Our motion laboratory tries out joint drives and walking software on whole machines, and hires time on other people's robots to do it.
We want our own full-size, two-legged humanoid robot as a test carrier. It needs no head, hands or covers.

1. Twenty a year, for our own halls.
2. Adult size: shoulders 1.3 to 1.7 m above the floor. No more than 700 mm wide over everything, arms held in front, to pass our doors.
3. Mass 59 kg ready to run, without payload.
4. Each foot and each arm's tool must be steered in position and angle independently of the trunk. The trunk must turn and bow. A thigh must rise to level, and a knee must bend by 110 degrees.
5. Payload 2 kg on each arm, with at least 550 mm reach from the shoulder. Our tools fit ISO 9409-1-31.5-4-M5.
6. It must stand on either leg with both payloads, with the weight as far forward as the ball of the foot, and with the knee bent by 60 degrees, for a whole trial. Deeper bends last seconds.
7. It runs at 48 V from its own battery, half an hour to a charge. One person changes the battery with hand tools.
8. A stop button on its back must cut every drive without help from software. Every joint must then hold.
9. Our gantry catches it from above by two slings of 5 mm rope.
10. Each joint's drive must come off as a closed unit that we can run on the bench. Keep the types few.
11. Dry halls with flat floors, 5 to 35 °C.
12. This is a premium tool: performance comes before cost, but we don't pay for looks.
13. It will be made by a small machine shop that works metal in short runs. There is no money for moulds or patterns, and the shop's deburring drum takes only short pieces.

**Design reasoning**

**1. What one leg carries**

My estimate by link is 8.1 kg for the pelvis, 2 for the waist, 8 for the chest, 10.8 for the hips, 16.6 for the thighs, 7 for the shanks, 3.8 for the feet and 11.2 for the arms. That makes 67.5 kg, not 59. With 4 kg of payload one leg carries 700 N, and I size for that.

- Ankle pitch, weight on the ball of the foot: 700 N × 0.108 m = 76 N m.
- Knee at 60 degrees, weight over the middle of the foot: 650 N × 0.173 m = 113 N m.
- Hip roll: 700 N × 0.17 m = 119 N m.
- Waist, bowed 45 degrees with both loaded arms stretched out: 110 N × 0.51 m + 39 N × 0.82 m + 78 N × 0.11 m = 97 N m.
- Hip pitch: the same bow, plus about 48 N m for the other leg held straight out, makes 145 N m.
- Shoulder: 55 N × 0.30 m + 20 N × 0.606 m = 29 N m.

**2. One drive, built in six sizes**

Six axes a leg, two in the waist and seven an arm make 28. The seventh arm axis lets the elbow swing clear of the hips.

A planetary gear of 10 to 1 would be lively, but the knee would then ask 11.3 N m of its motor. An 85 mm stator gives 2.0. I take strain wave gears of 100 to 1. At 70 % efficiency that motor gives 140 N m.

| Size | Count | Use | Rated / peak, N m |
|---|---|---|---|
| A | 2 | hip pitch | 165 / 460 |
| B | 6 | hip yaw, hip roll, knee | 137 / 330 |
| C | 4 | waist, ankle pitch | 87 / 204 |
| D | 4 | shoulder | 40 / 82 |
| E | 8 | arm twists, elbow, ankle roll | 24 / 54 |
| F | 4 | wrist | 4.8 / 11 |

Each drive is a closed drum with motor, gear, encoder and driver board. A to E also have a brake. Three board layouts serve all six sizes. In A to E the motor's front bearing reaches into the wave generator, which shortens the drum.

**3. Hips 340 mm apart, feet closer**

Yaw, roll and pitch meet in one point at each hip, which keeps the walking software simple. The ankle drives face each other across the shins and reach 109 mm inboard of the hip centres, plugs included. With hips 240 mm apart they would leave 21 mm between them. At 340 mm they leave 121.

Each foot lies 74 mm inboard of its hip, so the body shifts 96 mm to stand on one leg, not 170.

**4. The knee drive sits high on the thigh**

A drum on the knee itself would be the plainest layout. But its 2.7 kg would lie 445 mm below the hip, not 150, and add 2.7 × (0.445² − 0.15²) = 0.47 kg m² to every swing. So a rod and two equal 52 mm cranks carry the motion down.

The cranks lean 25 degrees, which keeps them 25 degrees from dead centre at both ends of the 130 degree range. The price is rod force: 330 N m / (0.052 m × sin 25°) = 15 kN at peak. At rated torque it is 6.2 kN, and 47 mm from the drive's output bearing that tilts it with 291 N m, of 313 allowed. The gear maker must confirm that with the rod's pull on top.

The knee turns on two taper roller bearings, 25 × 47 × 15 mm. I estimate 32 kN on the inner one at peak, against a static rating of 32.5. That leaves almost nothing in hand, and a standing leg's 650 N, further inboard still, adds more than that. Before release the knee needs a stronger inner bearing or a lower peak torque.

**5. The ankle: one drive above, one inside**

Two rods from two C drives would share pitch and roll, but weigh 3.4 kg. One C on the shin for pitch and one E in the ankle for roll weigh 2.4. The ankle rod works on 36 mm cranks and sees 204 / (0.036 × cos 45°) = 8 kN at peak.

A front bracket alone would hang the foot on the roll drive's output bearing. A second bracket rides on the ankle block behind it, in a 60 mm acetal bush, so pitch moments arrive as a pair of forces. The bush has 0.2 mm of play, of which the cold at 5 °C takes about 0.08.

**6. Links cut from solid**

At 20 robots a year, castings would need patterns that we can't pay for. Most leg and arm links are milled from 7075-T6. The thigh is 32 mm thick, with pockets from both sides that leave a 4 mm web in places. The shank is 22 mm thick with five windows.

The ankle rod pulls 32 mm beside the shank's middle. Where the windows leave only 15 mm of metal across, that bends it with 8 kN × 32 mm / (15 × 22² / 6) = 212 MPa, and with the direct load it sees about 235; fatigue at the window corners is still to be worked out. The battery tray, spine, back plate and shoulder plate are 6061-T6.

**7. Arms and wrists**

Upper arm, forearm and wrist add up to 606 mm from shoulder to flange centre. The twist drives lie in sleeves along the arm. The wires run through the hollow shafts of shoulder pitch and both twists, where an outside loop would wind up. The wrist pitch drive sits 132 mm above the wrist and works through a rod. The wrist drives have no brake.

**8. Power and stop**

A 13-cell-in-series pack holds 48 V × 8.4 Ah = 403 Wh. Five fused branches feed limbs and waist. The stop button's two contacts open two contactors in series and cut a separate 48 V line. That line alone holds the brakes open and feeds the transistor drivers, so no software takes part. A large brake holds 2.5 N m × 100 = 250 N m at the joint, a small one 0.7 N m × 100 = 70 N m.

Wires run outside the legs in loops, held by clips.

**Making**

- Links, cranks and rods: milled. Roll bracket, ankle block, foot plate and shoulder mount serve either side when turned over or round.
- Housings, caps, sleeves and flanges: turned, then drilled and, where needed, milled.
- Long links: edges broken by the milling program, as they don't fit the drum.
- Crank pins: 42CrMo4, turned and ground.
- Battery clips: laser cut and bent. Power cover: sintered nylon. Pads: cut from sheet.
- Bought: gear units to order, frameless motors, brakes, bearings, seals, battery, computer, contactors and plugs.

**Assembly and service**

1. Build and run each drive on the bench.
2. Fit hip yaw drives, yaw brackets, roll drives and roll brackets to the pelvis.
3. Build each leg complete and bolt it to its roll bracket with twelve M6.
4. Add waist, chest, shoulders and arms, with the wires already threaded through the arms' hollow shafts.
5. Fit electronics, the rest of the harness and, last, the battery. Hang the robot up, zero it and test the stop.

To change a drive, take off the link that it moves, undo the ring of mounting screws and draw the drum out. The waist yaw, shoulder pitch and arm twist drives come off together with the part round them. The battery slides out forward when its plugs, two ties and two keepers are off.

**Check against the brief**

1. Twenty a year: met; nothing needs a mould or pattern.
2. Size: met. Shoulder axis 1,466 mm, top 1,506 mm, width about 600 mm over the cable loops.
3. Mass 59 kg: missed, about 67.5. Taking out 8.5 kg means lighter links and smaller drives, worked out afresh against the torques that point 6 needs. Can the laboratory accept 67.5 kg instead?
4. Movement: met. Six axes steer each foot and seven each tool; the waist turns 90 degrees each way and bows 45. Hip to 100 degrees, knee to 130.
5. Payload and reach: met, with 606 mm reach and the ISO flange, if the payload's centre lies within 0.2 m of the wrist pitch axis (4.8 N m / 20 N = 0.24 m, less the hand's own weight). A full bow with both loaded arms out asks 97 N m of a waist rated at 87, so it lasts seconds.
6. One leg: to be tested. The rated torques cover it, but the gear maker must still confirm those of B to E, which are high for such short gears; failing that, the gears must grow.
7. Half an hour: to be tested; the pack allows 800 W on average, and must be larger if a trial draws more. Battery change with hand tools: met.
8. Stop: the button, behind the left hip, cuts all drives. Holding is met at 24 joints and missed at the four wrist joints. Each F drive must get a spring-applied brake of at least 11 N m / 100 = 0.11 N m on its motor shaft, which makes the wrists longer and heavier. With drums 10 mm longer, a lowered wrist strikes the pelvis when the waist or the arm turns, so the room between wrists and hips has to be worked out with the brakes.
9. Slings: met at rest, round a 12 mm hardened bar: 700 N × 52 mm / (90 × 10² / 6) = 24 MPa in the shoulder plate, which yields at 240. The shock of a fall is to be tested.
10. Closed drives: met, six types.
11. Climate: the heel bush keeps 0.12 mm of play at 5 °C, less what its press fit takes, which must be worked out; driver temperatures at 35 °C are to be tested.
12. Cost: not costed. The chest plate and the grooves round arm sleeves and waist pedestal serve only looks and must go.
13. Shop: met for the metal pieces; the circuit boards, the sintered cover and the hard anodising of the motor shafts must be ordered elsewhere.

Other trade-offs:

- The ankle roll drive holds the weight 24 / 700 = 34 mm off the foot's middle for long, and at its edge only for seconds.
- A straight arm can't hang down past the hip drums.
- The holders of the 40 A fuses must be checked for that current.

I haven't drawn the wrist brakes, the change to the knee, the removal of what serves only looks or any saving of mass into the model below. I won't release it without the brakes and the change to the knee, nor before the laboratory has answered on the mass.

design.py (build123d, millimetres) builds the pieces and their assembly, and ends with product, the parts list, where each made piece names the folder of its shop programs. Part 1 of 4:

FILE: design.py
"""Headless biped test carrier: 28 strain wave joint modules in six sizes, joined by milled aluminium links.

The robot faces -x and its right side is +y. Each link is drawn upright about its own joint, for the right side.
"""

import math
from collections import defaultdict, namedtuple
from dataclasses import dataclass

from build123d import *


# ---------------------------------------------------------------- skeleton
HIP_Y = 170  # hip centre from the middle
THIGH = 445
SHANK = 360
FOOT_Y = -74  # the foot's middle lies inboard of the hip centre
ANKLE_HEIGHT = 80
WAIST_Z = 283  # waist pitch axis above the hips
SHOULDER_Y, SHOULDER_Z = 180, 298
UPPER_ARM = 288
FOREARM = 292
HAND_Y, HAND_Z = -6, -26  # wrist yaw axis from the wrist pitch axis
KNEE_DRIVE, ANKLE_DRIVE, WRIST_DRIVE = 150, 98, 160  # remote drives, below the joint above them
KNEE_CRANK, ANKLE_CRANK, WRIST_CRANK = 52, 36, 25
KNEE_PHASE = 25  # the knee's levers lean this far ahead of the straight leg, and are as far from dead centre when it is fully bent

# Ranges from upright, in degrees
RANGES = {
    "waist yaw": (-90, 90), "waist pitch": (-15, 45),
    "hip yaw": (-45, 45), "hip roll": (-10, 30), "hip pitch": (-30, 100), "knee": (0, 130), "ankle pitch": (-45, 45), "ankle roll": (-30, 30),
    "shoulder pitch": (-170, 170), "shoulder roll": (-10, 150), "arm twist": (-150, 150), "elbow": (0, 130),
    "forearm twist": (-150, 150), "wrist pitch": (-60, 60), "wrist yaw": (-60, 60),
}
OVERRUN = 3  # hard stops lie this far beyond the range

PELVIS_ROLL, PELVIS_PITCH = -3, 14
POSE = {
    "waist yaw": 18, "waist pitch": 18,
    "left hip yaw": 2, "left hip roll": -4.5, "left hip pitch": 22.5, "left knee": 73,
    "right hip yaw": 11, "right hip roll": -4, "right hip pitch": 24.5,
    "left shoulder pitch": 9, "left shoulder roll": 6, "left arm twist": 4, "left elbow": 76, "left forearm twist": -6,
    "left wrist pitch": 0, "left wrist yaw": 0,
    "right shoulder pitch": 4, "right shoulder roll": 8, "right arm twist": -18, "right elbow": 34, "right forearm twist": 6,
    "right wrist pitch": 0, "right wrist yaw": 0,
}

# ---------------------------------------------------------------- fits and screws
LEAD = 0.5  # lead-in chamfer of bores and spigots
EDGE = 0.3  # broken edge of turned steps
SLIP = 0.04  # play of pilots and bonded seats, off the shaft
BOND = 0.02  # play of outer rings, which are set in retaining compound, and of journals that slide into their bearing
CENTRE = 0.01  # play of the seats that centre a wave generator in its gear
ANODISE = 0.02  # what hard anodising adds to a shaft
PRESS = 0.03  # what a crank pin is larger than its seat
RUN = 0.2  # end float of rods, each side, and of a motor shaft until its bearings are bonded
SOFT_FIT = 0.2  # what a seal or sleeve of rubber or nylon is larger than its hole
# All screws are class 12.9 and are set with medium threadlocker. Dowels are m6, in reamed H7 holes.
Thread = namedtuple("Thread", "pitch head clear sink key")
METRIC = {
    2: Thread(0.4, 3.8, 2.2, 4.3, 1.5), 2.5: Thread(0.45, 4.5, 2.9, 5.2, 2), 3: Thread(0.5, 5.5, 3.4, 6.2, 2.5), 4: Thread(0.7, 7, 4.5, 7.6, 3),
    5: Thread(0.8, 8.5, 5.5, 9.5, 4), 6: Thread(1, 10, 6.6, 11, 5), 8: Thread(1.25, 13, 9, 14, 6),
}
Bearing = namedtuple("Bearing", "code bore outer width split grams")
B6806, B6804, B6803 = Bearing("6806", 30, 42, 7, 33.8, 24), Bearing("6804", 20, 32, 7, 23.8, 18), Bearing("6803", 17, 26, 5, 19.9, 8)
B6800, B686 = Bearing("6800", 10, 19, 5, 12.9, 5), Bearing("686", 6, 13, 5, 8.2, 3)
# Taper rollers for knee and ankle, 32.5 and 24 kN at rest; cone and cup are drawn as two plain rings
B32005, B32906 = Bearing("32005", 25, 47, 15, 34, 115), Bearing("32906", 30, 47, 12, 37, 74)
NILOS = 0.3  # the sheet of the sealing ring that is clamped to a cone and rubs on its cup
DOWEL, DOWEL_DEPTH = (4, 10), 6  # a round one locates each flat joint between links, and a diamond pin clocks it
DIAMOND_LAND, DIAMOND_ANGLE, DIAMOND_PLAY = 1.2, 60, 0.02  # its two lands, the angle between the flanks beside each, and its f7 head
DOWEL_SLOT = 0.5  # a gear's output takes its dowel in a radial slot, this much longer than wide: the pilot centres, and the dowel only clocks
STOP_PLAY = 0.4  # of a stop pin across its groove
# A crank pin is pressed through its crank or lever from behind. A washer and screw keep the rod on it; at the knee, a cap and a circle of screws.
# Held: its length in the crank; long and seat: the bush, which is sold oversize for a press fit in H7; washer: ISO 7093, or the cap; circle: count and diameter.
Pin = namedtuple("Pin", "d held head high long seat screw washer circle", defaults=[(1, 0)])
KNEE_PIN = Pin(16, 19, 19, 2.5, 15, 18, (2.5, 8), (0, 24, 3), (6, 10.5))  # 15 kN: the peak of 330 N m at either end of the range
ANKLE_PIN = Pin(14, 12, 16.5, 1.5, 12, 16, (6, 10), (6.4, 18, 1.6))  # 8 kN: the peak of 204 N m at 45 degrees
WRIST_PIN = Pin(6, 4.5, 8, 1, 6, 8, (3, 6), (3.2, 9, 0.8))  # 0.9 kN: the peak of 11 N m at 60 degrees

# ---------------------------------------------------------------- planes and sketch helpers
PLAN = Plane.XY  # x, y; along z
SIDE = Plane((0, 0, 0), (1, 0, 0), (0, 1, 0))  # x, distance down; along y
FRONT = Plane.YZ  # y, z; along x
X, Y, Z = Vector(1, 0, 0), Vector(0, 1, 0), Vector(0, 0, 1)
UP, DOWN = (Align.CENTER, Align.CENTER, Align.MIN), (Align.CENTER, Align.CENTER, Align.MAX)
CUT = Mode.SUBTRACT


def frame(origin, along, across=None):
    """A place whose z points along the given way."""
    return Location(Plane(origin, across or (Z if abs(along.X) > 0.5 else X), along))


def polar(radius, angle):
    return radius * math.cos(math.radians(angle)), radius * math.sin(math.radians(angle))


def span(start, end):
    """The ends of the straight line that runs from one circle (x, y, r) to the next."""
    (x0, y0, r0), (x1, y1, r1) = start, end
    way = math.degrees(math.atan2(y1 - y0, x1 - x0) - math.acos((r0 - r1) / math.hypot(x1 - x0, y1 - y0)))
    return Vector(x0, y0) + Vector(polar(r0, way)), Vector(x1, y1) + Vector(polar(r1, way))


def belt(*circles):
    """The outline drawn taut, anticlockwise, round circles (x, y, r); a negative r is a hollow that it bends into."""
    spans = [span(*pair) for pair in zip(circles, circles[1:] + circles[:1])]
    with BuildSketch() as sketch:
        with BuildLine():
            for (a, b), (c, _) in zip(spans, spans[1:] + spans[:1]):
                Line(a, b)
                if (c - b).length > 1e-6:
                    TangentArc(b, c, tangent=b - a)
        make_face()
    return sketch.sketch


def necked(r, half, reach, way=0, blend=10):
    """A round head that blends into a neck of that half width, which ends at reach in the direction way."""
    hollow = reach - 0.5, half + blend
    return Rot(Z=way) * belt((0, 0, r), (hollow[0], -hollow[1], -blend), (reach, -half, 0), (reach, half, 0), (*hollow, -blend))


def polygon(*corners):
    """A polygon through (x, y) or (x, y, fillet radius)."""
    with BuildSketch() as sketch:
        Polygon(*[c[:2] for c in corners], align=None)
        for x, y, r in (c for c in corners if len(c) == 3):
            fillet(sketch.vertices().sort_by_distance((x, y, 0))[0], r)
    return sketch.sketch


def rounded(radius, *corners):
    return polygon(*[(x, y, radius) for x, y in corners])


def rectangle(x0, x1, y0, y1, radius=0):
    corners = (x0, y0), (x1, y0), (x1, y1), (x0, y1)
    return rounded(radius, *corners) if radius else polygon(*corners)


def disc(d, x=0, y=0):
    with BuildSketch() as sketch:
        with Locations((x, y)):
            Circle(d / 2)
    return sketch.sketch


def arc_slot(radius, start, end, width, x=0, y=0):
    with BuildSketch() as sketch:
        with BuildLine(mode=Mode.PRIVATE) as path:
            CenterArc((x, y), radius, start, end - start)
        SlotArc(path.edge(), width)
    return sketch.sketch


def pad(sketch, plane, start, end, mode=Mode.ADD, edge=0):
    """Extrudes a sketch between two levels of a plane, with both rims chamfered by edge."""
    with BuildPart(mode=Mode.PRIVATE) as slab:
        extrude(plane.offset(start) * sketch, amount=end - start, dir=plane.z_dir)
        if edge:
            chamfer([e for face in slab.faces().filter_by(plane) for e in face.edges()], edge)
    add(slab.part, mode=mode)


def chamfered(profile):
    """A lathe profile of (diameter, z) or (diameter, z, chamfer), as points (radius, z)."""
    points = [Vector(p[0] / 2, p[1]) for p in profile]
    out = []
    for before, here, after, given in zip(points[-1:] + points, points, points[1:] + points[:1], profile):
        out += [here + (other - here).normalized() * given[2] for other in (before, after)] if len(given) == 3 else [here]
    return [(p.X, p.Y) for p in out]


def turn(profile, at=Location(), mode=Mode.ADD):
    """Revolves a lathe profile about the z of a place."""
    with BuildPart(mode=Mode.PRIVATE) as body:
        revolve(Plane.XZ * polygon(*chamfered(profile)), Axis.Z)
    add(at * body.part, mode=mode)


def ring(bore, outer, z0, z1, edge=EDGE):
    return [(bore, z0, edge), (outer, z0, edge), (outer, z1, edge), (bore, z1, edge)]


def grooved(d, top, width, depth):
    """A groove in the outside of a lathe profile that runs downward."""
    return [(d, top), (d - 2 * depth, top), (d - 2 * depth, top - width), (d, top - width)]


def bore(at, d, depth):
    """A bore with a lead-in, down from the face on which the place lies."""
    turn([(0, 0), (d + 2 * LEAD, 0), (d, -LEAD), (d, -depth), (0, -depth)], at, CUT)


def spigot(at, d, height):
    turn([(0, 0), (d, 0), (d, height, LEAD), (0, height)], at)


def holes(places, d, z0, z1):
    with Locations([at * Pos(0, 0, min(z0, z1)) for at in places]):
        Cylinder(d / 2, abs(z1 - z0), align=UP, mode=CUT)


def circle_of(count, pcd, z=0, start=None):
    """Places on a bolt circle; none lies on +x unless start says so."""
    return [Pos(*polar(pcd / 2, (180 / count if start is None else start) + 360 * k / count), z) for k in range(count)]


@dataclass
class Bolts:
    """A set of cap screws. The places lie in the tapped face, with z toward the heads, which bear at grip."""

    d: float
    length: float
    grip: float
    places: list

    @property
    def depth(self):
        """The tap goes a pitch and a half past the tip."""
        return math.ceil(2 * (self.length - self.grip) + 3 * METRIC[self.d].pitch) / 2

    def at(self, place):
        return Bolts(self.d, self.length, self.grip, [place * p for p in self.places])

    def mirrored(self):
        """The same screws on the left side."""
        flip = lambda v: Vector(v.X, -v.Y, v.Z)
        return Bolts(self.d, self.length, self.grip, [frame(flip(p.origin), flip(p.z_dir), flip(p.x_dir)) for p in map(Plane, self.places)])

    def clear(self, top=0):
        """The clearance holes, counterbored from top."""
        holes(self.places, METRIC[self.d].clear, 0, self.grip)
        if top > self.grip:
            holes(self.places, METRIC[self.d].sink, self.grip, top)

    def tap(self, through=0):
        """The threads; a blind one is drilled two pitches deeper."""
        holes(self.places, self.d, 0, -(through or self.depth))
        if not through:
            holes(self.places, self.d - METRIC[self.d].pitch, 0, -self.depth - 2 * METRIC[self.d].pitch)

    def threads(self):
        return [{"male": False, "d": self.d, "pitch": METRIC[self.d].pitch, "from": list(p.position), "to": list((p * Pos(0, 0, -self.depth)).position)} for p in self.places]


def row(along, *points):
    return [frame(p, along) for p in points]


def dowel_holes(places, depth=-DOWEL_DEPTH):
    """The places lie in the joint's face, with z out of the piece into which the dowels are pressed."""
    holes(places, DOWEL[0], 0, depth)


# ---------------------------------------------------------------- plugs and sockets
# Each use has a shell of its own, which enters no other. High: the socket; pins: x, y and hole in the board; grip: the plug's height.
Connector = namedtuple("Connector", "name w l high pins contacts grip", defaults=[7])
SIGNAL_PINS = (1.3, 0.9, 0.8), (1.3, -0.9, 0.8), (-1.3, 0, 0.8)  # the bus pair and the stop line
LIGHT = Connector("light", 5.4, 14, 6.5, ((0, 4.2, 1.9), (0, -4.2, 1.9), *SIGNAL_PINS), "2 power contacts for 2 x 2.5 mm2 and 3 signal contacts, 80 V, 30 A")
HEAVY = Connector("heavy", 9, 20, 7.4, ((0, 5.6, 3.2), (0, -5.6, 3.2), *SIGNAL_PINS), "2 power contacts for 2 x 4 mm2 and 3 signal contacts, 80 V, 60 A")
MAIN = Connector("battery", 10.5, 22, 9, ((0, 5.5, 4.5), (0, -5.5, 4.5)), "2 shrouded anti-spark contacts for 10 mm2, 80 V, 90 A", 32)
DUMP = Connector("resistor", 7.5, 11.5, 7, ((0, 2.8, 1.9), (0, -2.8, 1.9)), "2 contacts, 80 V, 30 A")
LOOP = Connector("stop", 6.5, 12.5, 7, tuple((0, 2.5 * (k - 1.5), 0.9) for k in range(4)), "4 contacts, 80 V, 3 A")
GAUGE = Connector("meter", 8.5, 8.5, 7, ((0, 1.25, 0.9), (0, -1.25, 0.9)), "2 contacts, 80 V, 3 A")
DATA = Connector("computer", 7.5, 28, 7, tuple((x, 2.5 * (k - 4.5), 0.8) for k in range(10) for x in (-1.25, 1.25)), "20 contacts, 80 V, 3 A")
CONNECTORS = LIGHT, HEAVY, MAIN, DUMP, LOOP, GAUGE, DATA
SOCKET_WALL, PLUG_TONGUE = 0.7, 4
GRIP_RIBS, PLUG_SNOUT = (14, 4, 1), 11  # a long plug's ribbed ends: first groove, pitch and depth; an angled plug's outlet, from its middle


def shell(c, play=0):
    return rectangle(-c.w / 2 - play, c.w / 2 + play, -c.l / 2 - play, c.l / 2 + play, 1 + play)


def plug_tongue(c):
    """The bevelled corner keys the plug."""
    w, l = c.w / 2 - SOCKET_WALL, c.l / 2 - SOCKET_WALL
    return polygon((-w, -l), (w, -l), (w, l - 1.5), (w - 1.5, l), (-w, l))


def pin_holes(at, pins):
    """The holes of a part's power pins in a board."""
    for x, y, d in pins:
        if d > 1:
            holes([at * Pos(x, y)], d, 0, BOARD)


def make_socket(c):
    with BuildPart() as socket:
        pad(shell(c), PLAN, 0, c.high)
        pad(plug_tongue(c), PLAN, c.high - PLUG_TONGUE, c.high, CUT)
    return socket.part


def make_plug(c, angled=False):
    with BuildPart() as plug:
        pad(shell(c), PLAN, 0, c.grip)
        pad(plug_tongue(c), PLAN, -PLUG_TONGUE, 0)
        if angled:
            pad(rectangle(0, PLUG_SNOUT, -c.l / 2, c.l / 2, 1), PLAN, 0, c.grip)
        first, pitch, depth = GRIP_RIBS
        for z in range(first, c.grip, pitch):
            holes(row(X, (0, -c.l / 2, z), (0, c.l / 2, z)), 2 * depth, -c.w, c.w)
    return plug.part


# ---------------------------------------------------------------- joint modules
# z runs toward the output, and z = 0 is the face that is screwed to the carrying link.
RATIO, EFFICIENCY = 100, 0.7
BOARD = 1.6
PILOT = 2  # height of pilots on the gear and the output flange
OUTPUT_RING = 2.5  # the output bearing's inner ring stands this far above the mounting face
REGISTER = 4  # the housing's spigot in the gear unit
O_RING, O_RING_GROOVE, O_RING_DEPTH = 1, 1.4, 0.8
REAR_SPIGOT, REAR_FLANGE, CAP_SPIGOT = 2.5, 2, 1.5
# The encoder rings of the hollow modules are steel discs with two tracks of 32 and 31 pole pairs on the face toward the board, which give the angle
# within a turn. Their field falls to a 23rd in one pole's width, so that neither reaches the other's sensor through the board.
# They are set against a shoulder in removable retaining compound, and are drawn off by their steel rims.
READ_GAP = 1.4  # from the board to a ring: a sensor 0.9 high, and air
TUBE_SEAL, TUBE_GROOVE, TUBE_GROOVE_DEPTH = 2, 2.2, 0.7  # widths of the seal between output tube and motor shaft, and of its groove
REAR_WEB = 2.5  # the two large sizes: what a relief leaves of the wall round the rear bearing
FLANGE, COLLAR = 3, 10  # the two large housings: screwed flange, which bears only the motor's torque, and the scalloped collar behind it
CAP_WALL, CAP_RELIEF, CAP_LAND = 2.25, 12, 17  # the two thickest caps are relieved between their screws: the wall left, the relief's width, and degrees from a screw
VENT_ANGLE = 195
HIP_CAP_BEVEL = 3  # lets the hip pitch drum pass under the yaw bracket at full roll
LEAD_ANGLE, BRAKE_LEAD_ANGLE = 120, 210  # where motor and brake leads rise to the board
GAP_PAD_CLEAR, GAP_PAD_INSET = 1.25, 1  # the pad that cools the bridge: from the output's encoder ring, and from the board's rim


@dataclass(frozen=True)
class Tail:
    """What the modules of one family share behind the gear."""

    name: str
    bearing: Bearing  # of the motor shaft
    seat: float  # shaft under wave generator and brake hub
    flat: float
    seal: tuple  # outer diameter, width
    tail: Bearing  # of the output tube
    bore: float
    spigot: float  # pilot of the output flange
    brake: tuple  # diameter, length, N m, grams
    posts: tuple  # board screws: count, thread, length, circle
    board: float
    room: float  # for parts behind the board
    floor: float  # of the cap
    socket: float  # radius at which the socket stands
    lead: tuple  # the motor leads' sleeve: radius at which it stands, diameter, bore; and the diameter of a lead
    magnet: tuple  # the motor's encoder ring: bore, diameter, thickness; and the radius at which the sensors stand
    phases: tuple  # where the motor leads are soldered in: radius, pitch, hole
    gap: float  # between brake and board
    plug: Connector
    gap_pad: tuple = None  # free thickness, and degrees round the axis


LARGE = Tail("large", B6806, 28, 1, (37, 4), B6804, 16, 28, (58, 9, 2.5, 130), (3, 2.5, 20, 52), 68, 4.4, 2, 27.4, (31.5, 5, 4, 1.8), (25, 44.5, 2, 18.4), (30.4, 6.6, 1.5), 3.9, HEAVY, (5, 40))
SMALL = Tail("small", B6803, 16, 0.6, (23, 3), B6800, 8, 16, (38.5, 8, 0.7, 52), (3, 2, 18, 34), 45, 4, 1.5, 17.8, (20.8, 3.5, 2.5, 1.1), (14, 29, 2, 11.2), (20.2, 4.8, 1), 3.9, LIGHT, (4.5, 56))
MICRO = Tail("micro", B686, 5, 0.5, (10, 2), None, 0, 10, (0, 0, 0, 0), (2, 2, 10, 24), 31, 3.4, 1.5, 9, (12, 3.5, 2.5, 0.8), (5, 8, 2.5, 6.4), (12.6, 4.8, 1), 3.5, LIGHT)


@dataclass(frozen=True)
class Module:
    name: str
    tail: Tail
    d: float  # over the gear unit
    body: float  # over the motor
    size: int  # of the strain wave gear: its pitch circle in tenths of an inch
    rollers: float  # width of the output bearing
    gear: float  # length of the gear unit
    cup: float  # length of the flexspline with its boss: that of the flat catalogue series, over a quarter of its diameter
    nest: float  # the motor's front bearing stands this far forward, inside the wave generator
    pilot: float
    race: float
    plate: float  # thickness of the link under the mounting screws
    mount: tuple  # screws: count, thread, length, circle
    output: tuple  # screws: count, thread, length, circle, grip in the link
    ties: tuple  # screws through the cap: count, thread, length, circle
    flange: tuple  # screws of the housing's flange, where it has one
    dowel: float
    motor: tuple  # stator diameter, stack, end winding, air gap diameter, rotor bore
    torque: float  # of the motor, N m
    amps: float  # rms at that torque; so wound, the motor's back EMF between two leads peaks under 40 V at full speed
    rating: tuple  # rated and peak N m, degrees a second
    grams: tuple  # circular spline, outer ring, inner ring, flexspline, wave generator, stator, rotor

    # Levels along the axis, from the output back to the cap
    face = property(lambda m: m.plate + 1)
    register = property(lambda m: -m.gear + REGISTER)
    boss = property(lambda m: m.register + 1 + m.cup)
    band = property(lambda m: m.register + 1 + round(m.teeth / 9))
    seal = property(lambda m: m.register + m.nest)
    nose = property(lambda m: m.seal + m.tail.seal[1])
    front_bearing = property(lambda m: m.seal - 1.5)
    wall = property(lambda m: m.front_bearing - m.tail.bearing.width)
    stack = property(lambda m: m.wall - 1 - m.motor[2])
    mouth = property(lambda m: m.stack - m.motor[1] - m.motor[2] - 1 - REAR_SPIGOT)
    rim = property(lambda m: m.mouth - REAR_FLANGE)
    rear = property(lambda m: m.rim - CAP_SPIGOT)
    rear_bearing = property(lambda m: m.rear + 1 + m.tail.bearing.width)
    brake = property(lambda m: m.rear - m.tail.brake[1])
    board = property(lambda m: m.brake - m.tail.gap - BOARD)
    floor = property(lambda m: m.board - m.tail.room)
    cap = property(lambda m: m.floor - m.tail.floor)
    end = property(lambda m: m.floor - m.tail.tail.width - 1 if m.tail.tail else m.cap)
    teeth = property(lambda m: m.size * 2.54)
    boss_d = property(lambda m: round(0.6 * m.teeth))
    recess = property(lambda m: max(math.ceil(m.teeth + 1.5), m.motor[0] + 1 if m.nest else 0))
    hub = property(lambda m: -m.rollers - 2.5)
    groove = property(lambda m: m.hub - 2)
    plug = property(lambda m: m.board - m.tail.plug.high)
    tie_heads = property(lambda m: m.tie_bolts().places[0].position.Z - m.tie_bolts().grip)
    peak_amps = property(lambda m: m.amps * m.rating[1] / (EFFICIENCY * RATIO * m.torque))

    def mount_bolts(m):
        count, d, length, pcd = m.mount
        return Bolts(d, length, m.plate - d, circle_of(count, pcd))

    def output_bolts(m, longer=0):
        count, d, length, pcd, grip = m.output
        return Bolts(d, length + longer, m.face - OUTPUT_RING + grip + longer, circle_of(count, pcd, OUTPUT_RING))

    def tie_bolts(m):
        count, d, length, pcd = m.ties
        tapped, engaged = (m.mouth, 2 * d) if m.flange else (-m.gear, 2 * d + m.nest)
        return Bolts(d, length, length - engaged, [p * Rot(X=180) for p in circle_of(count, pcd, tapped)])

    def flange_bolts(m):
        count, d, length, pcd = m.flange
        return Bolts(d, length, FLANGE, [p * Rot(X=180) for p in circle_of(count, pcd, -m.gear)])

    def board_bolts(m):
        count, d, length, pcd = m.tail.posts
        return Bolts(d, length, m.rear - m.board, [p * Rot(X=180) for p in circle_of(count, pcd, m.rear)])

    def dowel_at(m):
        return Pos(m.output[3] / 2, 0, 0)


# The output bearings of B and C allow a tilt of 313 and 156 N m running, and three times that at rest. At rated torque, hip pitch tilts
# the hip roll's with 215 N m; the knee rod tilts its drive's with 291 at most, and the ankle rod with 119.
A = Module("A", LARGE, 126, 110, 40, 14, 43, 27, 6, 100, 92, 10, (16, 5, 12, 115), (12, 6, 20, 76, 4.5), (4, 2.5, 25, 105), (12, 4, 10, 118.5), 5, (100, 15, 4.5, 76, 62), 2.4, 14, (165, 460, 162), (356, 622, 484, 159, 313, 470, 170))
B = Module("B", LARGE, 110, 94, 32, 12, 36.5, 22, 6, 86, 78, 9, (16, 4, 12, 100), (12, 5, 20, 66, 4.5), (4, 2.5, 25, 89.5), (12, 4, 10, 102.5), 4, (85, 19, 4, 64, 51), 2.0, 20, (137, 330, 270), (292, 442, 313, 92, 172, 420, 158))
C = Module("C", LARGE, 85, 85, 25, 11, 31, 17, 6, 65, 60, 8, (12, 4, 10, 76), (12, 4, 16, 52, 3.5), (4, 3, 60, 77.5), None, 3, (70, 18, 3.5, 51, 40), 1.25, 14, (87, 204, 300), (119, 228, 171, 46, 84, 270, 112))
D = Module("D", SMALL, 72, 72, 20, 10, 27, 14, 3, 54, 49, 7, (12, 3, 10, 64), (8, 3, 12, 42, 2.5), (4, 2.5, 50, 66), None, 3, (60, 14, 3.5, 43, 33), 0.7, 9, (40, 82, 360), (77, 160, 111, 32, 47, 165, 62))
E = Module("E", SMALL, 56, 56, 17, 9, 25, 12.5, 3, 42, 38, 6, (8, 2.5, 8, 50), (8, 3, 12, 32, 3.5), (4, 2, 50, 51.5), None, 2, (47, 14, 3, 33, 24), 0.37, 6, (24, 54, 450), (36, 86, 68, 21, 30, 100, 40))
F = Module("F", MICRO, 40, 40, 11, 7, 19, 7, 0, 28, 25, 4, (6, 2, 6, 35), (6, 2, 8, 15, 2), (4, 2, 40, 35.8), None, 2, (31.5, 14, 2.5, 21, 12), 0.08, 1.3, (4.8, 11, 450), (20, 39, 31, 7, 13, 48, 20))
MODULES, RELIEVED_CAPS = (A, B, C, D, E, F), (C, D)


def housing_profile(m):
    t, stator, spigot_d = m.tail, m.motor[0] + SLIP, m.recess - CENTRE
    groove = m.register - (REGISTER - O_RING_GROOVE) / 2
    collar = [(m.d, -m.gear - FLANGE - COLLAR, LEAD), (m.body, -m.gear - FLANGE - COLLAR)] if m.flange else []
    nest = [(t.bearing.outer + 4, m.seal, EDGE), (t.bearing.outer + 4, m.register)] if m.nest else []
    return [
        (t.seal[0], m.nose, EDGE), (t.seal[0] + 4, m.nose, EDGE), (t.seal[0] + 4, m.seal), *nest, (spigot_d, m.register, LEAD),
        (spigot_d, groove), (m.recess - 2 * O_RING_DEPTH, groove), (m.recess - 2 * O_RING_DEPTH, groove - O_RING_GROOVE), (spigot_d, groove - O_RING_GROOVE),
        (spigot_d, -m.gear), (m.d, -m.gear, EDGE), *collar, (m.body, m.mouth, EDGE),
        (stator, m.mouth, EDGE), (stator, m.stack), (m.motor[0] - 3, m.stack), (m.motor[0] - 3, m.wall),
        (t.bearing.outer + CENTRE, m.wall, EDGE), (t.bearing.outer + CENTRE, m.front_bearing), (t.bearing.outer - 3, m.front_bearing), (t.bearing.outer - 3, m.seal - 0.8),
        (t.bearing.bore + 2, m.seal - 0.8), (t.bearing.bore + 2, m.seal), (t.seal[0], m.seal),
    ]


def make_housing(m):
    with BuildPart() as housing:
        turn(housing_profile(m))
        if m.flange:
            count, d, _, pcd = m.flange
            m.flange_bolts().clear()
            for k in range(count):  # scallops for the screw heads
                pad(Rot(Z=360 * (k + 0.5) / count) * belt((pcd / 2, 0, d), (m.d, 0, d)), PLAN, -m.gear - FLANGE - COLLAR, -m.gear - FLANGE, CUT)
            m.tie_bolts().tap()
        else:
            holes(m.tie_bolts().places, METRIC[m.ties[1]].clear, 0, -m.gear - m.mouth)
    return housing.part


def rear_housing_profile(m):
    b, spigot_d, front = m.tail.bearing, m.motor[0] - SLIP, m.mouth + REAR_SPIGOT
    boss = [(b.outer + 6, m.rear_bearing, EDGE), (b.outer + 6, front)] if m.rear_bearing > front else []
    return [
        (b.outer + BOND, m.rear_bearing, EDGE), *boss, (spigot_d, front, EDGE), (spigot_d, m.mouth), (m.body, m.mouth, EDGE), (m.body, m.rim, EDGE),
        (spigot_d, m.rim), (spigot_d, m.rear, EDGE), (b.outer - 3, m.rear), (b.outer - 3, m.rear + 1), (b.outer + BOND, m.rear + 1),
    ]


def make_rear_housing(m):
    with BuildPart() as plate:
        turn(rear_housing_profile(m))
        holes(circle_of(m.ties[0], m.ties[3]), METRIC[m.ties[1]].clear, m.mouth, m.rim)
        m.board_bolts().tap(through=m.mouth + REAR_SPIGOT - m.rear)
        holes([lead_place(m.tail)], m.tail.lead[1] - SOFT_FIT, m.rear, m.rear_bearing)
        if m.flange:  # a relief, which ends on each side of the leads
            inner, outer = m.tail.posts[3] + 6, m.motor[0] - 5
            pad(arc_slot((inner + outer) / 4, LEAD_ANGLE + 22, LEAD_ANGLE + 338, (outer - inner) / 2), PLAN, m.rear + REAR_WEB, m.rear_bearing, CUT)
    return plate.part


def lead_angle(t):
    return LEAD_ANGLE if t.tail else 180


def lead_place(t):
    return Rot(Z=lead_angle(t)) * Pos(t.lead[0], 0)


def cap_profile(m):
    """A lip shields the tail bearing, and stays clear of its inner ring."""
    b, lip, centre = m.tail.tail, m.end + 0.7, [(0, m.cap), (0, m.floor)]
    if b:
        centre = [(b.outer + 6, m.cap), (b.outer + 6, m.end, LEAD), (b.bore + 1, m.end), (b.bore + 1, lip), (b.outer - 3, lip), (b.outer - 3, m.end + 1),
                  (b.outer + BOND, m.end + 1), (b.outer + BOND, m.floor, EDGE)]
    return [(m.motor[0], m.rim, EDGE), (m.body, m.rim, EDGE), (m.body, m.cap, HIP_CAP_BEVEL if m is A else LEAD), *centre,
            (m.motor[0] - 3, m.floor), (m.motor[0] - 3, m.tie_heads + 0.8), (m.motor[0], m.tie_heads + 0.8)]


def make_cap(m):
    with BuildPart() as cap:
        turn(cap_profile(m))
        count, d, _, pcd = m.ties
        holes(circle_of(count, pcd), METRIC[d].clear, m.rim, m.cap)
        for k in range(count):  # pockets for the screw heads, open to the rim
            half = METRIC[d].sink / 2
            pad(Rot(Z=360 * (k + 0.5) / count) * belt((pcd / 2, 0, half), (m.body, 0, half)), PLAN, m.cap, m.tie_heads, CUT)
            if m in RELIEVED_CAPS:
                relief = arc_slot((m.body - CAP_RELIEF) / 2 - CAP_WALL, CAP_LAND - 180 / count, 180 / count - CAP_LAND, CAP_RELIEF)
                pad(Rot(Z=360 * k / count) * relief, PLAN, m.floor, m.rim, CUT)
        pad(Pos(m.tail.socket, 0) * shell(m.tail.plug, 0.6), PLAN, m.cap, m.floor, CUT)
        if m.flange:  # vents
            holes([Rot(Z=VENT_ANGLE) * Pos(m.body / 2 - inward, 0) for inward in (13, 22)], 3.4, m.cap, m.floor)
    return cap.part


def lighten(inner, outer, z0, z1, web=1.25):
    """A circle of holes between two diameters."""
    d, pcd = min(11, math.floor((outer - inner) / 2 - 2 * web)) + 0.5, (inner + outer) / 2
    holes(circle_of(math.floor(math.pi * pcd / (d + 2 * web)), pcd), d, z0, z1)


def motor_shaft_profile(m):
    """It is hard anodised for the seals that run on it and in its bore."""
    t, rotor, under = m.tail, m.motor[4] - SLIP, CENTRE + ANODISE
    journal, seat, shoulder = t.bearing.bore - under, t.seat - under, m.brake - LEAD
    collar, hollow, last = min(t.bearing.bore + 3, t.bearing.split), t.tail.bore + 2 if t.tail else 0, shoulder - t.magnet[2]
    tail = [(seat, shoulder, EDGE), (t.magnet[0] - under, shoulder), (t.magnet[0] - under, last, EDGE), (hollow, last), (hollow, m.hub, LEAD)]
    return [
        (seat, m.hub, EDGE), (seat, m.nose + 1), (journal, m.nose + 1, EDGE), (journal, m.wall), (collar, m.wall),
        (collar, m.stack + 2), (rotor + 3, m.stack + 2, EDGE), (rotor + 3, m.stack), (rotor, m.stack), (rotor, m.stack - m.motor[1], EDGE),
        (collar, m.stack - m.motor[1]), (collar, m.rear_bearing + RUN), (journal, m.rear_bearing + RUN), (journal, m.rear, EDGE), (seat, m.rear),
        *(tail if t.tail else [(seat, last, EDGE), (0, last), (0, m.hub)]),
    ]


def make_motor_shaft(m):
    t = m.tail
    with BuildPart() as shaft:
        turn(motor_shaft_profile(m))
        flat = rectangle(t.seat / 2 - t.flat, t.seat, -t.seat, t.seat)
        pad(flat, PLAN, m.nose + 1, m.hub, CUT)  # drives the wave generator
        if t.tail:
            pad(flat, PLAN, m.board, m.rear, CUT)  # drives the brake hub
        if m.flange:
            lighten(t.bearing.bore + 3, m.motor[4], m.rear, m.wall)
    return shaft.part


def output_flange_profile(m):
    t, pilot = m.tail, m.tail.spigot - SLIP
    tube = t.tail.bore if t.tail else 0
    low, high = OUTPUT_RING - PILOT, m.face + PILOT
    centre = [(tube, low, EDGE), (tube, high, EDGE)] if tube else [(0, low), (0, high)]
    return [centre[1], (pilot, high, LEAD), (pilot, m.face), (m.pilot - 2, m.face, EDGE), (m.pilot - 2, OUTPUT_RING, EDGE), (pilot, OUTPUT_RING), (pilot, low, LEAD), centre[0]]


def make_output_flange(m):
    with BuildPart() as flange:
        turn(output_flange_profile(m))
        holes(m.output_bolts().places, METRIC[m.output[1]].clear, 0, m.face)
        holes([m.dowel_at()], m.dowel, 0, m.face)
        if m.flange:
            lighten(m.tail.spigot + 2, m.output[3] - m.output[1] - 3, 0, m.face)
    return flange.part


def output_tube_profile(m, groove=True):
    t, seat, high = m.tail, m.tail.tail.bore, m.face + PILOT
    return [
        (t.bore, high, EDGE), (seat - SLIP, high, EDGE), (seat - SLIP, OUTPUT_RING - PILOT), (seat + 1, OUTPUT_RING - PILOT),
        *grooved(seat + 1, m.groove, TUBE_GROOVE, TUBE_GROOVE_DEPTH) * groove,
        (seat + 1, m.board - READ_GAP), (seat - BOND, m.board - READ_GAP), (seat - BOND, m.end, EDGE), (t.bore, m.end, EDGE),
    ]


def make_output_tube(m):
    with BuildPart() as tube:
        turn(output_tube_profile(m))
    return tube.part


def make_driver_board(t):
    """Its +z faces the cap."""
    with BuildPart() as board:
        Cylinder(t.board / 2, BOARD, align=UP)
        if t.tail:
            holes([Location()], t.tail.bore + 4, 0, BOARD)
        holes(circle_of(t.posts[0], t.posts[3]), t.posts[1] + 0.2, 0, BOARD)
        pin_holes(Pos(t.socket, 0), t.plug.pins)
        radius, pitch, d = t.phases
        holes([Rot(Z=-lead_angle(t)) * Pos(radius, k * pitch) for k in (-1, 0, 1)], d, 0, BOARD)
    return board.part


def make_gap_pad(t):
    """Its adhesive face sticks in the cap, which presses it on the bridge, between the capacitors, and takes the transistors' heat.
    The silicone is a very soft, insulating grade, filled with ceramic for 6 W/m K"""
    thick, angle = t.gap_pad
    with BuildPart() as sheet:
        with BuildSketch():
            Circle(t.board / 2 - GAP_PAD_INSET)
            Circle(t.magnet[1] / 2 + GAP_PAD_CLEAR, mode=CUT)
            Polygon((0, 0), polar(t.board, -angle / 2), polar(t.board, angle / 2), align=None, mode=Mode.INTERSECT)
        extrude(amount=thick)
        fillet(sheet.edges().filter_by(Axis.Z), 1)
    return sheet.part


# Bought parts of a module. The gear units are the gear maker's light build for these drums, with a flat cup and no steel case:
# the toothed ring lies in aluminium, and cam and hub are relieved.
def make_roller_outer_ring(m):
    with BuildPart() as outer:
        turn([(m.race + 0.2, PILOT), (m.pilot - SLIP, PILOT, LEAD), (m.pilot - SLIP, 0), (m.d, 0, LEAD), (m.d, -m.rollers, EDGE), (m.race + 0.2, -m.rollers)])
        bolts = m.mount_bolts()
        holes(bolts.places, bolts.d, 0, -bolts.depth)
    return outer.part


def make_roller_inner_ring(m):
    t = m.tail
    with BuildPart() as inner:
        hollow = t.tail.bore + 2 if t.tail else 4
        turn([(t.spigot, OUTPUT_RING, LEAD), (m.race, OUTPUT_RING, EDGE), (m.race, -m.rollers), (hollow, -m.rollers), (hollow, 0), (t.spigot, 0)])
        holes([Location()], m.boss_d, m.hub, m.boss)
        bolts = m.output_bolts()
        holes(bolts.places, bolts.d, 0, -bolts.depth)
        with BuildSketch(PLAN.offset(OUTPUT_RING)), Locations(m.dowel_at()):
            SlotCenterToCenter(DOWEL_SLOT, m.dowel)
        extrude(amount=-m.dowel - 1, mode=CUT)
        if t.tail:
            turn([p[:2] for p in ring(t.spigot + 5, m.output[3] - bolts.d - 3, m.boss + 2.5, OUTPUT_RING)], mode=CUT)
    return inner.part


def gear_bolts(m):
    """They hold the motor to the gear unit, and bear the motor's torque alone. The output's reaction goes from the circular spline through
    the outer ring, to which the gear's maker fixes it, and through the mounting screws into the link."""
    return m.flange_bolts() if m.flange else m.tie_bolts()


def make_circular_spline(m):
    with BuildPart() as spline:
        turn([(m.recess, -m.rollers), (m.d, -m.rollers, EDGE), (m.d, -m.gear, EDGE), (m.recess, -m.gear, EDGE), (m.recess, m.register + 0.3),
              (m.teeth, m.register + 0.3), (m.teeth, m.band), (m.recess, m.band)])
        bolts = gear_bolts(m)
        holes(bolts.places, bolts.d, 0, -bolts.depth)
    return spline.part


def make_flexspline(m):
    hollow, outer = m.tail.tail.bore + 2 if m.tail.tail else 4, m.teeth - 0.2
    with BuildPart() as cup:
        turn([(hollow, m.boss), (m.boss_d, m.boss), (m.boss_d, -m.rollers - 0.7), (outer, -m.rollers - 0.7, EDGE), (outer, m.register + 1),
              (outer - 1.4, m.register + 1), (outer - 1.4, -m.rollers - 1.5), (hollow, -m.rollers - 1.5)])
    return cup.part


def flatted_bore(t, z0, z1):
    pad(disc(t.seat) & rectangle(-t.seat, t.seat / 2 - t.flat + SLIP / 2, -t.seat, t.seat), PLAN, z0, z1, CUT)
    bore(Pos(0, 0, z1), t.seat - 2 * t.flat - 1, z1 - z0)


def make_wave_generator(m):
    """A dished cam, whose bearing runs in the mouth of the cup, round the housing's nose."""
    t, outer, web = m.tail, m.teeth - 1.8, m.nose + 1
    dish = round(0.8 * outer) if t.tail else t.seal[0] + 6
    with BuildPart() as cam:
        turn([(0, m.hub), (dish + 3, m.hub), (dish + 3, m.band + 0.5), (outer, m.band), (outer, m.register + 1), (dish, m.register + 1), (dish, web),
              (t.seat + 2 * EDGE, web), (t.seat, web + EDGE), (0, web + EDGE)])
        flatted_bore(t, m.nose, m.hub)
        if t.tail:
            turn([p[:2] for p in ring(t.seat + 5, outer, web + 1.5, m.hub)], mode=CUT)
    return cam.part


def make_stator(m):
    d, stack, end, gap, _ = m.motor
    with BuildPart() as stator:
        turn(ring(gap, d, -stack, 0))
        for z0, z1 in ((0, end), (-stack - end, -stack)):  # end windings
            turn(ring(gap + 2.5, d - 5, z0, z1, 0.6))
    return stator.part


def make_rotor(m):
    _, stack, _, gap, bore_d = m.motor
    with BuildPart() as rotor:
        turn(ring(bore_d, gap - 1, -stack, 0))
    return rotor.part


def make_ring(bore_d, outer, width, edge=EDGE):
    """Bearing rings, seals, encoder rings, bushes and spacers."""
    with BuildPart() as part:
        turn(ring(bore_d, outer, 0, width, min(edge, (outer - bore_d) / 5, width / 3)))
    return part.part


def make_inner_ring(b):
    return make_ring(b.bore, b.split, b.width)


def make_outer_ring(b):
    return make_ring(b.split + 0.2, b.outer, b.width)


def make_shaft_seal(t):
    """The lip is a tenth of the seal's section smaller than the shaft."""
    shaft, (outer, width) = t.bearing.bore, t.seal
    with BuildPart() as seal:
        turn([(shaft + 1.5, 0), (outer, 0, EDGE), (outer, width, EDGE), (shaft + 1, width), (shaft - (outer - shaft) / 10, 0.75 * width)])
    return seal.part


def make_lead_sleeve(t):
    _, outer, bore_d, _ = t.lead
    return make_ring(bore_d, outer, REAR_SPIGOT + REAR_FLANGE + CAP_SPIGOT)


def make_flanged_bush(bore_d, outer, length, flange, thick):
    """The flange stands on z = 0."""
    with BuildPart() as bush:
        turn([(bore_d, thick, EDGE), (flange, thick), (flange, 0), (outer, 0), (outer, -length, EDGE), (bore_d, -length)])
    return bush.part


def make_cable_bush():
    return make_flanged_bush(6.5, SMALL.bore, 5, 10, 1)


def tube_seal_size(t):
    return t.tail.bore + 1 - 2 * TUBE_GROOVE_DEPTH, t.tail.bore + 2, TUBE_SEAL


def make_tube_seal(t):
    """It springs out against the bore of the motor shaft, and keeps the gear's grease from the brake and the board."""
    return make_ring(*tube_seal_size(t))


def make_motor_encoder_ring(t):
    return make_ring(*t.magnet[:3])


def make_output_encoder_ring(t):
    return make_ring(t.tail.bore, *t.magnet[1:3])


def make_o_ring(m):
    with BuildPart() as seal:
        Torus(m.recess / 2 - O_RING_DEPTH + O_RING / 2, O_RING / 2)
    return seal.part


def make_brake_body(t):
    """A slim brake, built to order for the module: pressure plate, armature and coil, with three posts that carry the driver board."""
    d, length, _, _ = t.brake
    count, screw, _, pcd = t.posts
    with BuildPart() as body:
        room = pcd - screw - 2
        turn([(t.seat + 3, 0), (d, 0, EDGE), (d, -length, EDGE), (t.seat + 3, -length), (t.seat + 3, -3.2), (room, -3.2), (room, -1), (t.seat + 3, -1)])
        with Locations(circle_of(count, pcd, -length)):
            Cylinder(screw / 2 + 1.1, t.gap, align=DOWN)
        holes(circle_of(count, pcd), METRIC[screw].clear, 0, -length - t.gap)
    return body.part


def make_brake_disc(t):
    length, lining = t.brake[1], t.posts[3] - t.posts[1] - 3
    with BuildPart() as hub:
        turn([(0, -EDGE), (t.seat, -EDGE), (t.seat + 2 * EDGE, 0), (t.seat + 2, 0), (t.seat + 2, -1.1), (lining, -1.1), (lining, -3.1), (t.seat + 2, -3.1),
              (t.seat + 2, -length - LEAD), (0, -length - LEAD)])
        flatted_bore(t, -length - LEAD, 0)
    return hub.part


def make_cap_screw(d, length):
    with BuildPart() as screw:
        turn([(0, -length), (d, -length, 0.12 * d), (d, 0), (METRIC[d].head, 0), (METRIC[d].head, d, 0.1 * d), (0, d)])
        with BuildSketch(Plane.XY.offset(d)):
            RegularPolygon(METRIC[d].key / 2, 6, major_radius=False)
        extrude(amount=-0.55 * d, mode=CUT)
    return screw.part


def make_dowel(d, length):
    with BuildPart() as pin:
        turn([(0, 0), (d, 0, 0.1 * d), (d, length, 0.1 * d), (0, length)])
    return pin.part


def make_diamond_pin(d, length):
    """Its upper half bears along y alone, so that its hole may lie a little off along x."""
    head, slope = d - DIAMOND_PLAY, math.tan(math.radians(DIAMOND_ANGLE / 2))
    half = (math.sqrt(head ** 2 - DIAMOND_LAND ** 2) + DIAMOND_LAND / slope) / 2
    with BuildPart() as pin:
        turn([(0, 0), (d, 0, 0.1 * d), (d, length / 2), (head, length / 2), (head, length, 0.1 * d), (0, length)])
        with BuildSketch(PLAN.offset(length / 2)):
            Circle(d)
            Polygon((half * slope, 0), (0, half), (-half * slope, 0), (0, -half), mode=CUT)
        extrude(amount=length / 2, mode=CUT)
    return pin.part


def dowel_length(m):
    return 2 * math.ceil((m.face - OUTPUT_RING + m.dowel + 2) / 2)


def carry(m, at, sleeve=0):
    """Seats a module in a link: pilot bore, sunk screws, and the room in a sleeve of that length."""
    if sleeve:
        bore(at * Pos(0, 0, -sleeve) * Rot(X=180), m.d + 0.5, sleeve)
    bore(at * Rot(X=180), m.pilot, m.plate)
    m.mount_bolts().at(at).clear(m.plate)


def follow(m, at, thick, longer=0):
    """Seats a link of that thickness on a module's output: pilot bore, dowel hole, and screws that are sunk unless they are longer."""
    bore(at * Pos(0, 0, m.face) * Rot(X=180), m.tail.spigot, thick)
    holes([at * m.dowel_at()], m.dowel, m.face, m.face + thick)
    m.output_bolts(longer).at(at).clear(m.face - OUTPUT_RING + thick)


# ---------------------------------------------------------------- pelvis and waist
CABLE_CLIP_TAB, CABLE_CLIP_W, CABLE_CLIP_EYE = 2, 8, (10, 5.5)  # the eye's centre: beside the screw, and above the face
SEAM = 1.4, 0.5  # width and depth of the line round a sleeve
YAW_SEAT = frame((0, 0, 101), -Z)  # from the hip centre
PELVIS_LOW = YAW_SEAT.position.Z - B.plate
PELVIS_TOP, PELVIS_SLEEVE, PELVIS_RING, PELVIS_PAD = 118, 142, 117, 112
WAIST_FOOT = 10
WAIST_YAW_SEAT = frame((0, 0, WAIST_Z - 55 - C.face), Z)
PEDESTAL_D, PEDESTAL_FLANGE, PEDESTAL_PILOT, PEDESTAL_SEAM = 93, 7, 90, 208
PEDESTAL_BOLTS = Bolts(4, 16, PEDESTAL_FLANGE, circle_of(8, 103, PELVIS_TOP))
BRIDGE_Y, DECK_Y = 84, 78  # the narrowest place of the bridge; where the inertial unit and the stop bracket stand on it
PELVIS_CLIP = Bolts(3, 6, CABLE_CLIP_TAB, [frame((34, 113, PELVIS_TOP), Z, -Y)])
IMU_SIZE, IMU_FOOT = (38, 36, 16), 3
IMU_BOLTS = Bolts(3, 8, IMU_FOOT, row(Z, (-24, DECK_Y, PELVIS_TOP), (24, DECK_Y, PELVIS_TOP)))
STOP_PLATE, STOP_AT, STOP_BOX = 6, (96, -135), (68, 68, 53)
STOP_BRACKET_BOLTS = Bolts(4, 12, STOP_PLATE, row(Z, *[(x, -DECK_Y + y, PELVIS_TOP) for x in (-15, 15) for y in (-9, 9)]))
STOP_BOLTS = Bolts(4, 12, STOP_PLATE, row(-Z, *[(STOP_AT[0] + k * 26, STOP_AT[1] + k * 26, PELVIS_TOP + STOP_PLATE) for k in (-1, 1)]))


def make_pelvis():
    r, waist, hollow = PELVIS_RING / 2, 38, 60
    with BuildPart() as pelvis:
        side = [(waist + hollow, -BRIDGE_Y, -hollow), (0, 0, PELVIS_PAD / 2), (waist + hollow, BRIDGE_Y, -hollow), (0, HIP_Y, r)]
        pad(belt(*side, *[(-x, -y, q) for x, y, q in side]), PLAN, PELVIS_LOW, PELVIS_TOP)
        for y in (-HIP_Y, HIP_Y):
            turn([(0, PELVIS_TOP), (PELVIS_RING, PELVIS_TOP), (PELVIS_RING, PELVIS_SLEEVE, 1), (0, PELVIS_SLEEVE)], Pos(0, y))
            carry(B, Pos(0, y) * YAW_SEAT, PELVIS_SLEEVE - YAW_SEAT.position.Z)
            pad(rectangle(-30, 30, y / HIP_Y * BRIDGE_Y - 24, y / HIP_Y * BRIDGE_Y + 24, 8), PLAN, PELVIS_LOW, PELVIS_TOP - 11, CUT)
        bore(Pos(0, 0, PELVIS_TOP), PEDESTAL_PILOT, PELVIS_TOP - PELVIS_LOW)
        for bolts in (PEDESTAL_BOLTS, IMU_BOLTS, STOP_BRACKET_BOLTS, PELVIS_CLIP, PELVIS_CLIP.mirrored()):
            bolts.tap()
    return pelvis.part


def pedestal_profile(seam=True):
    seat, low, inner = WAIST_YAW_SEAT.position.Z, PELVIS_TOP - PILOT, C.d + 0.5
    return [
        (C.pilot, seat + C.plate), (PEDESTAL_D, seat + C.plate, 1), *grooved(PEDESTAL_D, PEDESTAL_SEAM, *SEAM) * seam,
        (PEDESTAL_D, PELVIS_TOP + PEDESTAL_FLANGE), (PELVIS_PAD, PELVIS_TOP + PEDESTAL_FLANGE, LEAD),
        (PELVIS_PAD, PELVIS_TOP, EDGE), (PEDESTAL_PILOT - SLIP, PELVIS_TOP), (PEDESTAL_PILOT - SLIP, low, LEAD), (inner, low, LEAD), (inner, seat), (C.pilot, seat, LEAD),
    ]

def make_waist_pedestal():
    with BuildPart() as pedestal:
        turn(pedestal_profile())
        C.mount_bolts().at(WAIST_YAW_SEAT).clear(C.plate)
        PEDESTAL_BOLTS.clear()
    return pedestal.part


def make_stop_bracket():
    x, y = STOP_AT
    half = STOP_BOX[0] / 2
    with BuildPart() as bracket:
        pad(polygon((-24, -DECK_Y - 18, 5), (x - half, -DECK_Y - 18, 8), (x - half, y - half, 5), (x + half, y - half, 5), (x + half, y + half, 5), (x - half, -DECK_Y + 18, 20), (-24, -DECK_Y + 18, 5)),
            PLAN, PELVIS_TOP, PELVIS_TOP + STOP_PLATE)
        STOP_BRACKET_BOLTS.clear()
        STOP_BOLTS.clear()
    return bracket.part


def make_stop_box():
    """The station's lower half."""
    x, y = STOP_AT
    half, low = STOP_BOX[0] / 2, PELVIS_TOP + STOP_PLATE
    with BuildPart() as box:
        pad(rectangle(x - half, x + half, y - half, y + half, 5), PLAN, low, low + 30)
        holes(STOP_BOLTS.places, STOP_BOLTS.d, 0, -STOP_BOLTS.depth)
    return box.part


def make_stop_lid():
    x, y = STOP_AT
    half, low = STOP_BOX[0] / 2, PELVIS_TOP + STOP_PLATE
    with BuildPart() as lid:
        pad(rectangle(x - half, x + half, y - half, y + half, 5), PLAN, low + 30, low + STOP_BOX[2])
        fillet(lid.edges().group_by(Axis.Z)[-1], 3)
    return lid.part


def make_stop_button():
    with BuildPart() as button:
        turn([(0, 0), (29, 0), (29, 11), (20, 11), (20, 20), (40, 20, 1), (40, 39), (0, 39)])
        fillet(button.edges().group_by(Axis.Z)[-1], 6)
    return button.part


def make_inertial_unit():
    w, l, h = IMU_SIZE
    with BuildPart() as unit:
        pad(rectangle(-w / 2, w / 2, DECK_Y - l / 2, DECK_Y + l / 2, 3), PLAN, PELVIS_TOP, PELVIS_TOP + h)
        pad(belt((-24, DECK_Y, 5), (24, DECK_Y, 5)), PLAN, PELVIS_TOP, PELVIS_TOP + IMU_FOOT)
        IMU_BOLTS.clear()
    return unit.part


WAIST_PITCH_SEAT = frame((0, -33, 0), -Y)  # from the waist pitch centre
C_RING = 92


def make_waist_bracket():
    low, inner = WAIST_YAW_SEAT.position.Z + C.face - WAIST_Z, WAIST_PITCH_SEAT.position.Y
    outer, half = inner - C.plate, 30
    with BuildPart() as bracket:
        pad(necked(36, half, -inner, -90), PLAN, low, low + WAIST_FOOT)
        pad(necked(C_RING / 2, half, -low - WAIST_FOOT, 90) + rectangle(-half, half, 0, -low), SIDE, outer, inner)
        follow(C, Pos(0, 0, -WAIST_Z) * WAIST_YAW_SEAT, WAIST_FOOT)
        carry(C, WAIST_PITCH_SEAT)
    return bracket.part


# ---------------------------------------------------------------- chest, from the waist pitch centre
YOKE_LOW, YOKE_TOP, YOKE_HALF, CHEEK = 60, 72, 40, 8
CHEEK_Y = WAIST_PITCH_SEAT.position.Y - C.end + 1
CHEEK_BOLTS = Bolts(4, 12, CHEEK - 4, row(Y, *[(x, CHEEK_Y, (YOKE_LOW + YOKE_TOP) / 2) for x in (-24, 0, 24)]))
TRAY_TOP, TRAY_HALF, TRAY_FRONT = 88, 48, -34
TRAY_BOLTS = Bolts(5, 16, 6, row(Z, *[(x, y, YOKE_TOP) for x in (-14, 30) for y in (-17, 17)]))
TRAY_DOWELS = row(Z, (-14, 0, YOKE_TOP), (30, 0, YOKE_TOP))
BATTERY_X, BATTERY_HALF, BATTERY_Z = (-30, 52), 58, (94, 204)
CUSHION = 8  # foam under the pack, whose weight squeezes it by a quarter
METER_X, METER_Z, METER_T = (-22, 30), (112, 188), 9
GUARD_X, GUARD_Z, GUARD_T = (-28, 30), (126, 186), 12  # the case of the pack's protection board, on its right side
TIE_Z, TIE_W, TIE_T = (131, 144), 4.8, 1.3
CLIP_T, CLIP_W, CLIP_TOP, CLIP_FOOT = 1.5, 13, 122, 30
CLIP_SUNK = 5  # the side clips and their screws lie below the tray's face
CLIP_H = CLIP_TOP - TRAY_TOP + CLIP_SUNK
CLIP_PLACES = [frame((16, k * BATTERY_HALF, TRAY_TOP - CLIP_SUNK), Z, Y * -k) for k in (-1, 1)]
CLIP_BOLTS = Bolts(3, 8, CLIP_T, [Pos(17, 0), Pos(25, 0)])
KEEPER_Z = (YOKE_TOP + TRAY_TOP) / 2  # two keepers lie in notches in the tray's front, and come off to let the pack out
KEEPER_BOLTS = Bolts(4, 8, CLIP_T, row(-X, *[(BATTERY_X[0], y, KEEPER_Z) for y in (-28, 28)]))
SPINE_X, SPINE_HALF, SPINE_TOP = (BATTERY_X[1], 74), 32, 240
SPINE_LOW_BOLTS = Bolts(6, 20, 9, row(-Z, *[(sum(SPINE_X) / 2, y, TRAY_TOP) for y in (-22, 0, 22)]))
SPINE_TOP_BOLTS = Bolts(6, 16, 4, row(Z, *[(sum(SPINE_X) / 2, y, SPINE_TOP) for y in (-22, 0, 22)]))
SPINE_LOW_DOWELS, SPINE_TOP_DOWELS = (row(way, *[(sum(SPINE_X) / 2, y, z) for y in (-11, 11)]) for way, z in ((-Z, TRAY_TOP), (Z, SPINE_TOP)))
BACK_T, BACK_HALF, BACK_Z, BACK_TAB = 3, 72, (84, 266), (50, 26)  # the tab for the cable clips: half width, lower edge
BACK_X = SPINE_X[1] + BACK_T
BACK_BOLTS = Bolts(4, 10, BACK_T, row(X, *[(SPINE_X[1], y, z) for y in (-26, 26) for z in (114, 184)]))
LEG_CLIP, WAIST_CLIP = (Bolts(3, 6, CABLE_CLIP_TAB, [frame((BACK_X, y, BACK_TAB[1] + 6), X, -Y)]) for y in (43, 19))
COMPUTER_Y, COMPUTER_Z, COMPUTER_HALF, COMPUTER_T = -24, (199, 265), 48, 32
COMPUTER_BOLTS = Bolts(3, 8, BACK_T, row(-X, *[(BACK_X, COMPUTER_Y + y, z) for y, z in ((-42, 207), (-42, 258), (42, 258), (-14, 207))]))
RESISTOR_AT, RESISTOR_SIZE, RESISTOR_FOOT = frame((BACK_X, 49, 232), X, Y), (46, 65, 24), 3.5
RESISTOR_BOLTS = Bolts(3, 6, RESISTOR_FOOT, [Pos(x, y) for x in (-18.5, 18.5) for y in (-17.5, 17.5)])
POWER_SIZE, POWER_POST = (136, 104), 7
POWER_AT = frame((BACK_X + POWER_POST, 0, 140), X, Y)
POWER_HOLES = [Pos(x, y) for x in (-63.5, 63.5) for y in (-47.5, 47.5)]
COVER_WALL, COVER_DECK, COVER_HOOD, COVER_HALF = 2, 5, 40, 36.5  # inside, from the board's underside: over the sockets, and over the tall parts between their rows
POWER_BOLTS = Bolts(3, 18, POWER_POST + COVER_DECK + COVER_WALL, [POWER_AT * p * Pos(0, 0, -POWER_POST) for p in POWER_HOLES])
BRANCHES = "left arm", "left leg", "waist", "right leg", "right arm"
SOCKET_ROW = 45  # the battery's plug stands 24 clear of the next, so that a finger and thumb take it by its ends
POWER_SOCKETS = {name: (c, Pos(x, k * SOCKET_ROW) * Rot(Z=90)) for name, c, x, k in (
    ("left arm", LIGHT, -51, -1), ("left leg", HEAVY, -31, -1), ("stop", LOOP, -11.5, -1), ("waist", HEAVY, 8, -1), ("right leg", HEAVY, 31, -1), ("right arm", LIGHT, 51, -1),
    ("battery", MAIN, -44, 1), ("meter", GAUGE, -4, 1), ("computer", DATA, 20, 1), ("resistor", DUMP, 48, 1))}
FUSE_X, FUSE_Y, FUSE_PEG = -4, -24.4, 2.4  # a branch's fuse: beside its socket, and across the board; the holders of the three large ones have a peg
CONTACTOR_SIZE, CONTACTOR_PLACES = (38, 33, 36), [Pos(-26, 11), Pos(15, 11)]
CONTACTOR_PINS = *[(x, y, 3.2) for x in (-10, 10) for y in (-10, -4, 2)], (-5, 13, 1), (5, 13, 1)  # three legs for each side of the contact, and the coil
BEAM_TOP = SPINE_TOP + 10
SHOULDER_SEAT = frame((0, 100, 0), Y)  # from the middle of the shoulder line
MOUNT_SLEEVE, MOUNT_RING = 25, 80
MOUNT_BOLTS = Bolts(5, 14, 5, row(-Z, *[(x, y, BEAM_TOP - SHOULDER_Z) for x in (-23, 23) for y in (83, 99)]))
MOUNT_DOWELS = row(Z, *[(x, 91, BEAM_TOP - SHOULDER_Z) for x in (-12, 12)])
NECK_X, NECK_HALF, NECK_TOP, NECK_WALL, NECK_ROOF = 37, 24, 336, 9, 10
NECK_BOLTS = Bolts(4, 14, 6, row(-Z, *[(k * (NECK_X - NECK_WALL / 2), y, BEAM_TOP) for k in (-1, 1) for y in (-16, 16)]))
ROPE, SLING_X = 5, 15  # each sling goes down through a bush in the neck's roof, round a steel bar and up again
SLING_BAR, SLING_BAR_AT = (12, 70), frame((NECK_X, 0, 310), X)
SLING_Y = (SLING_BAR[0] + ROPE) / 2
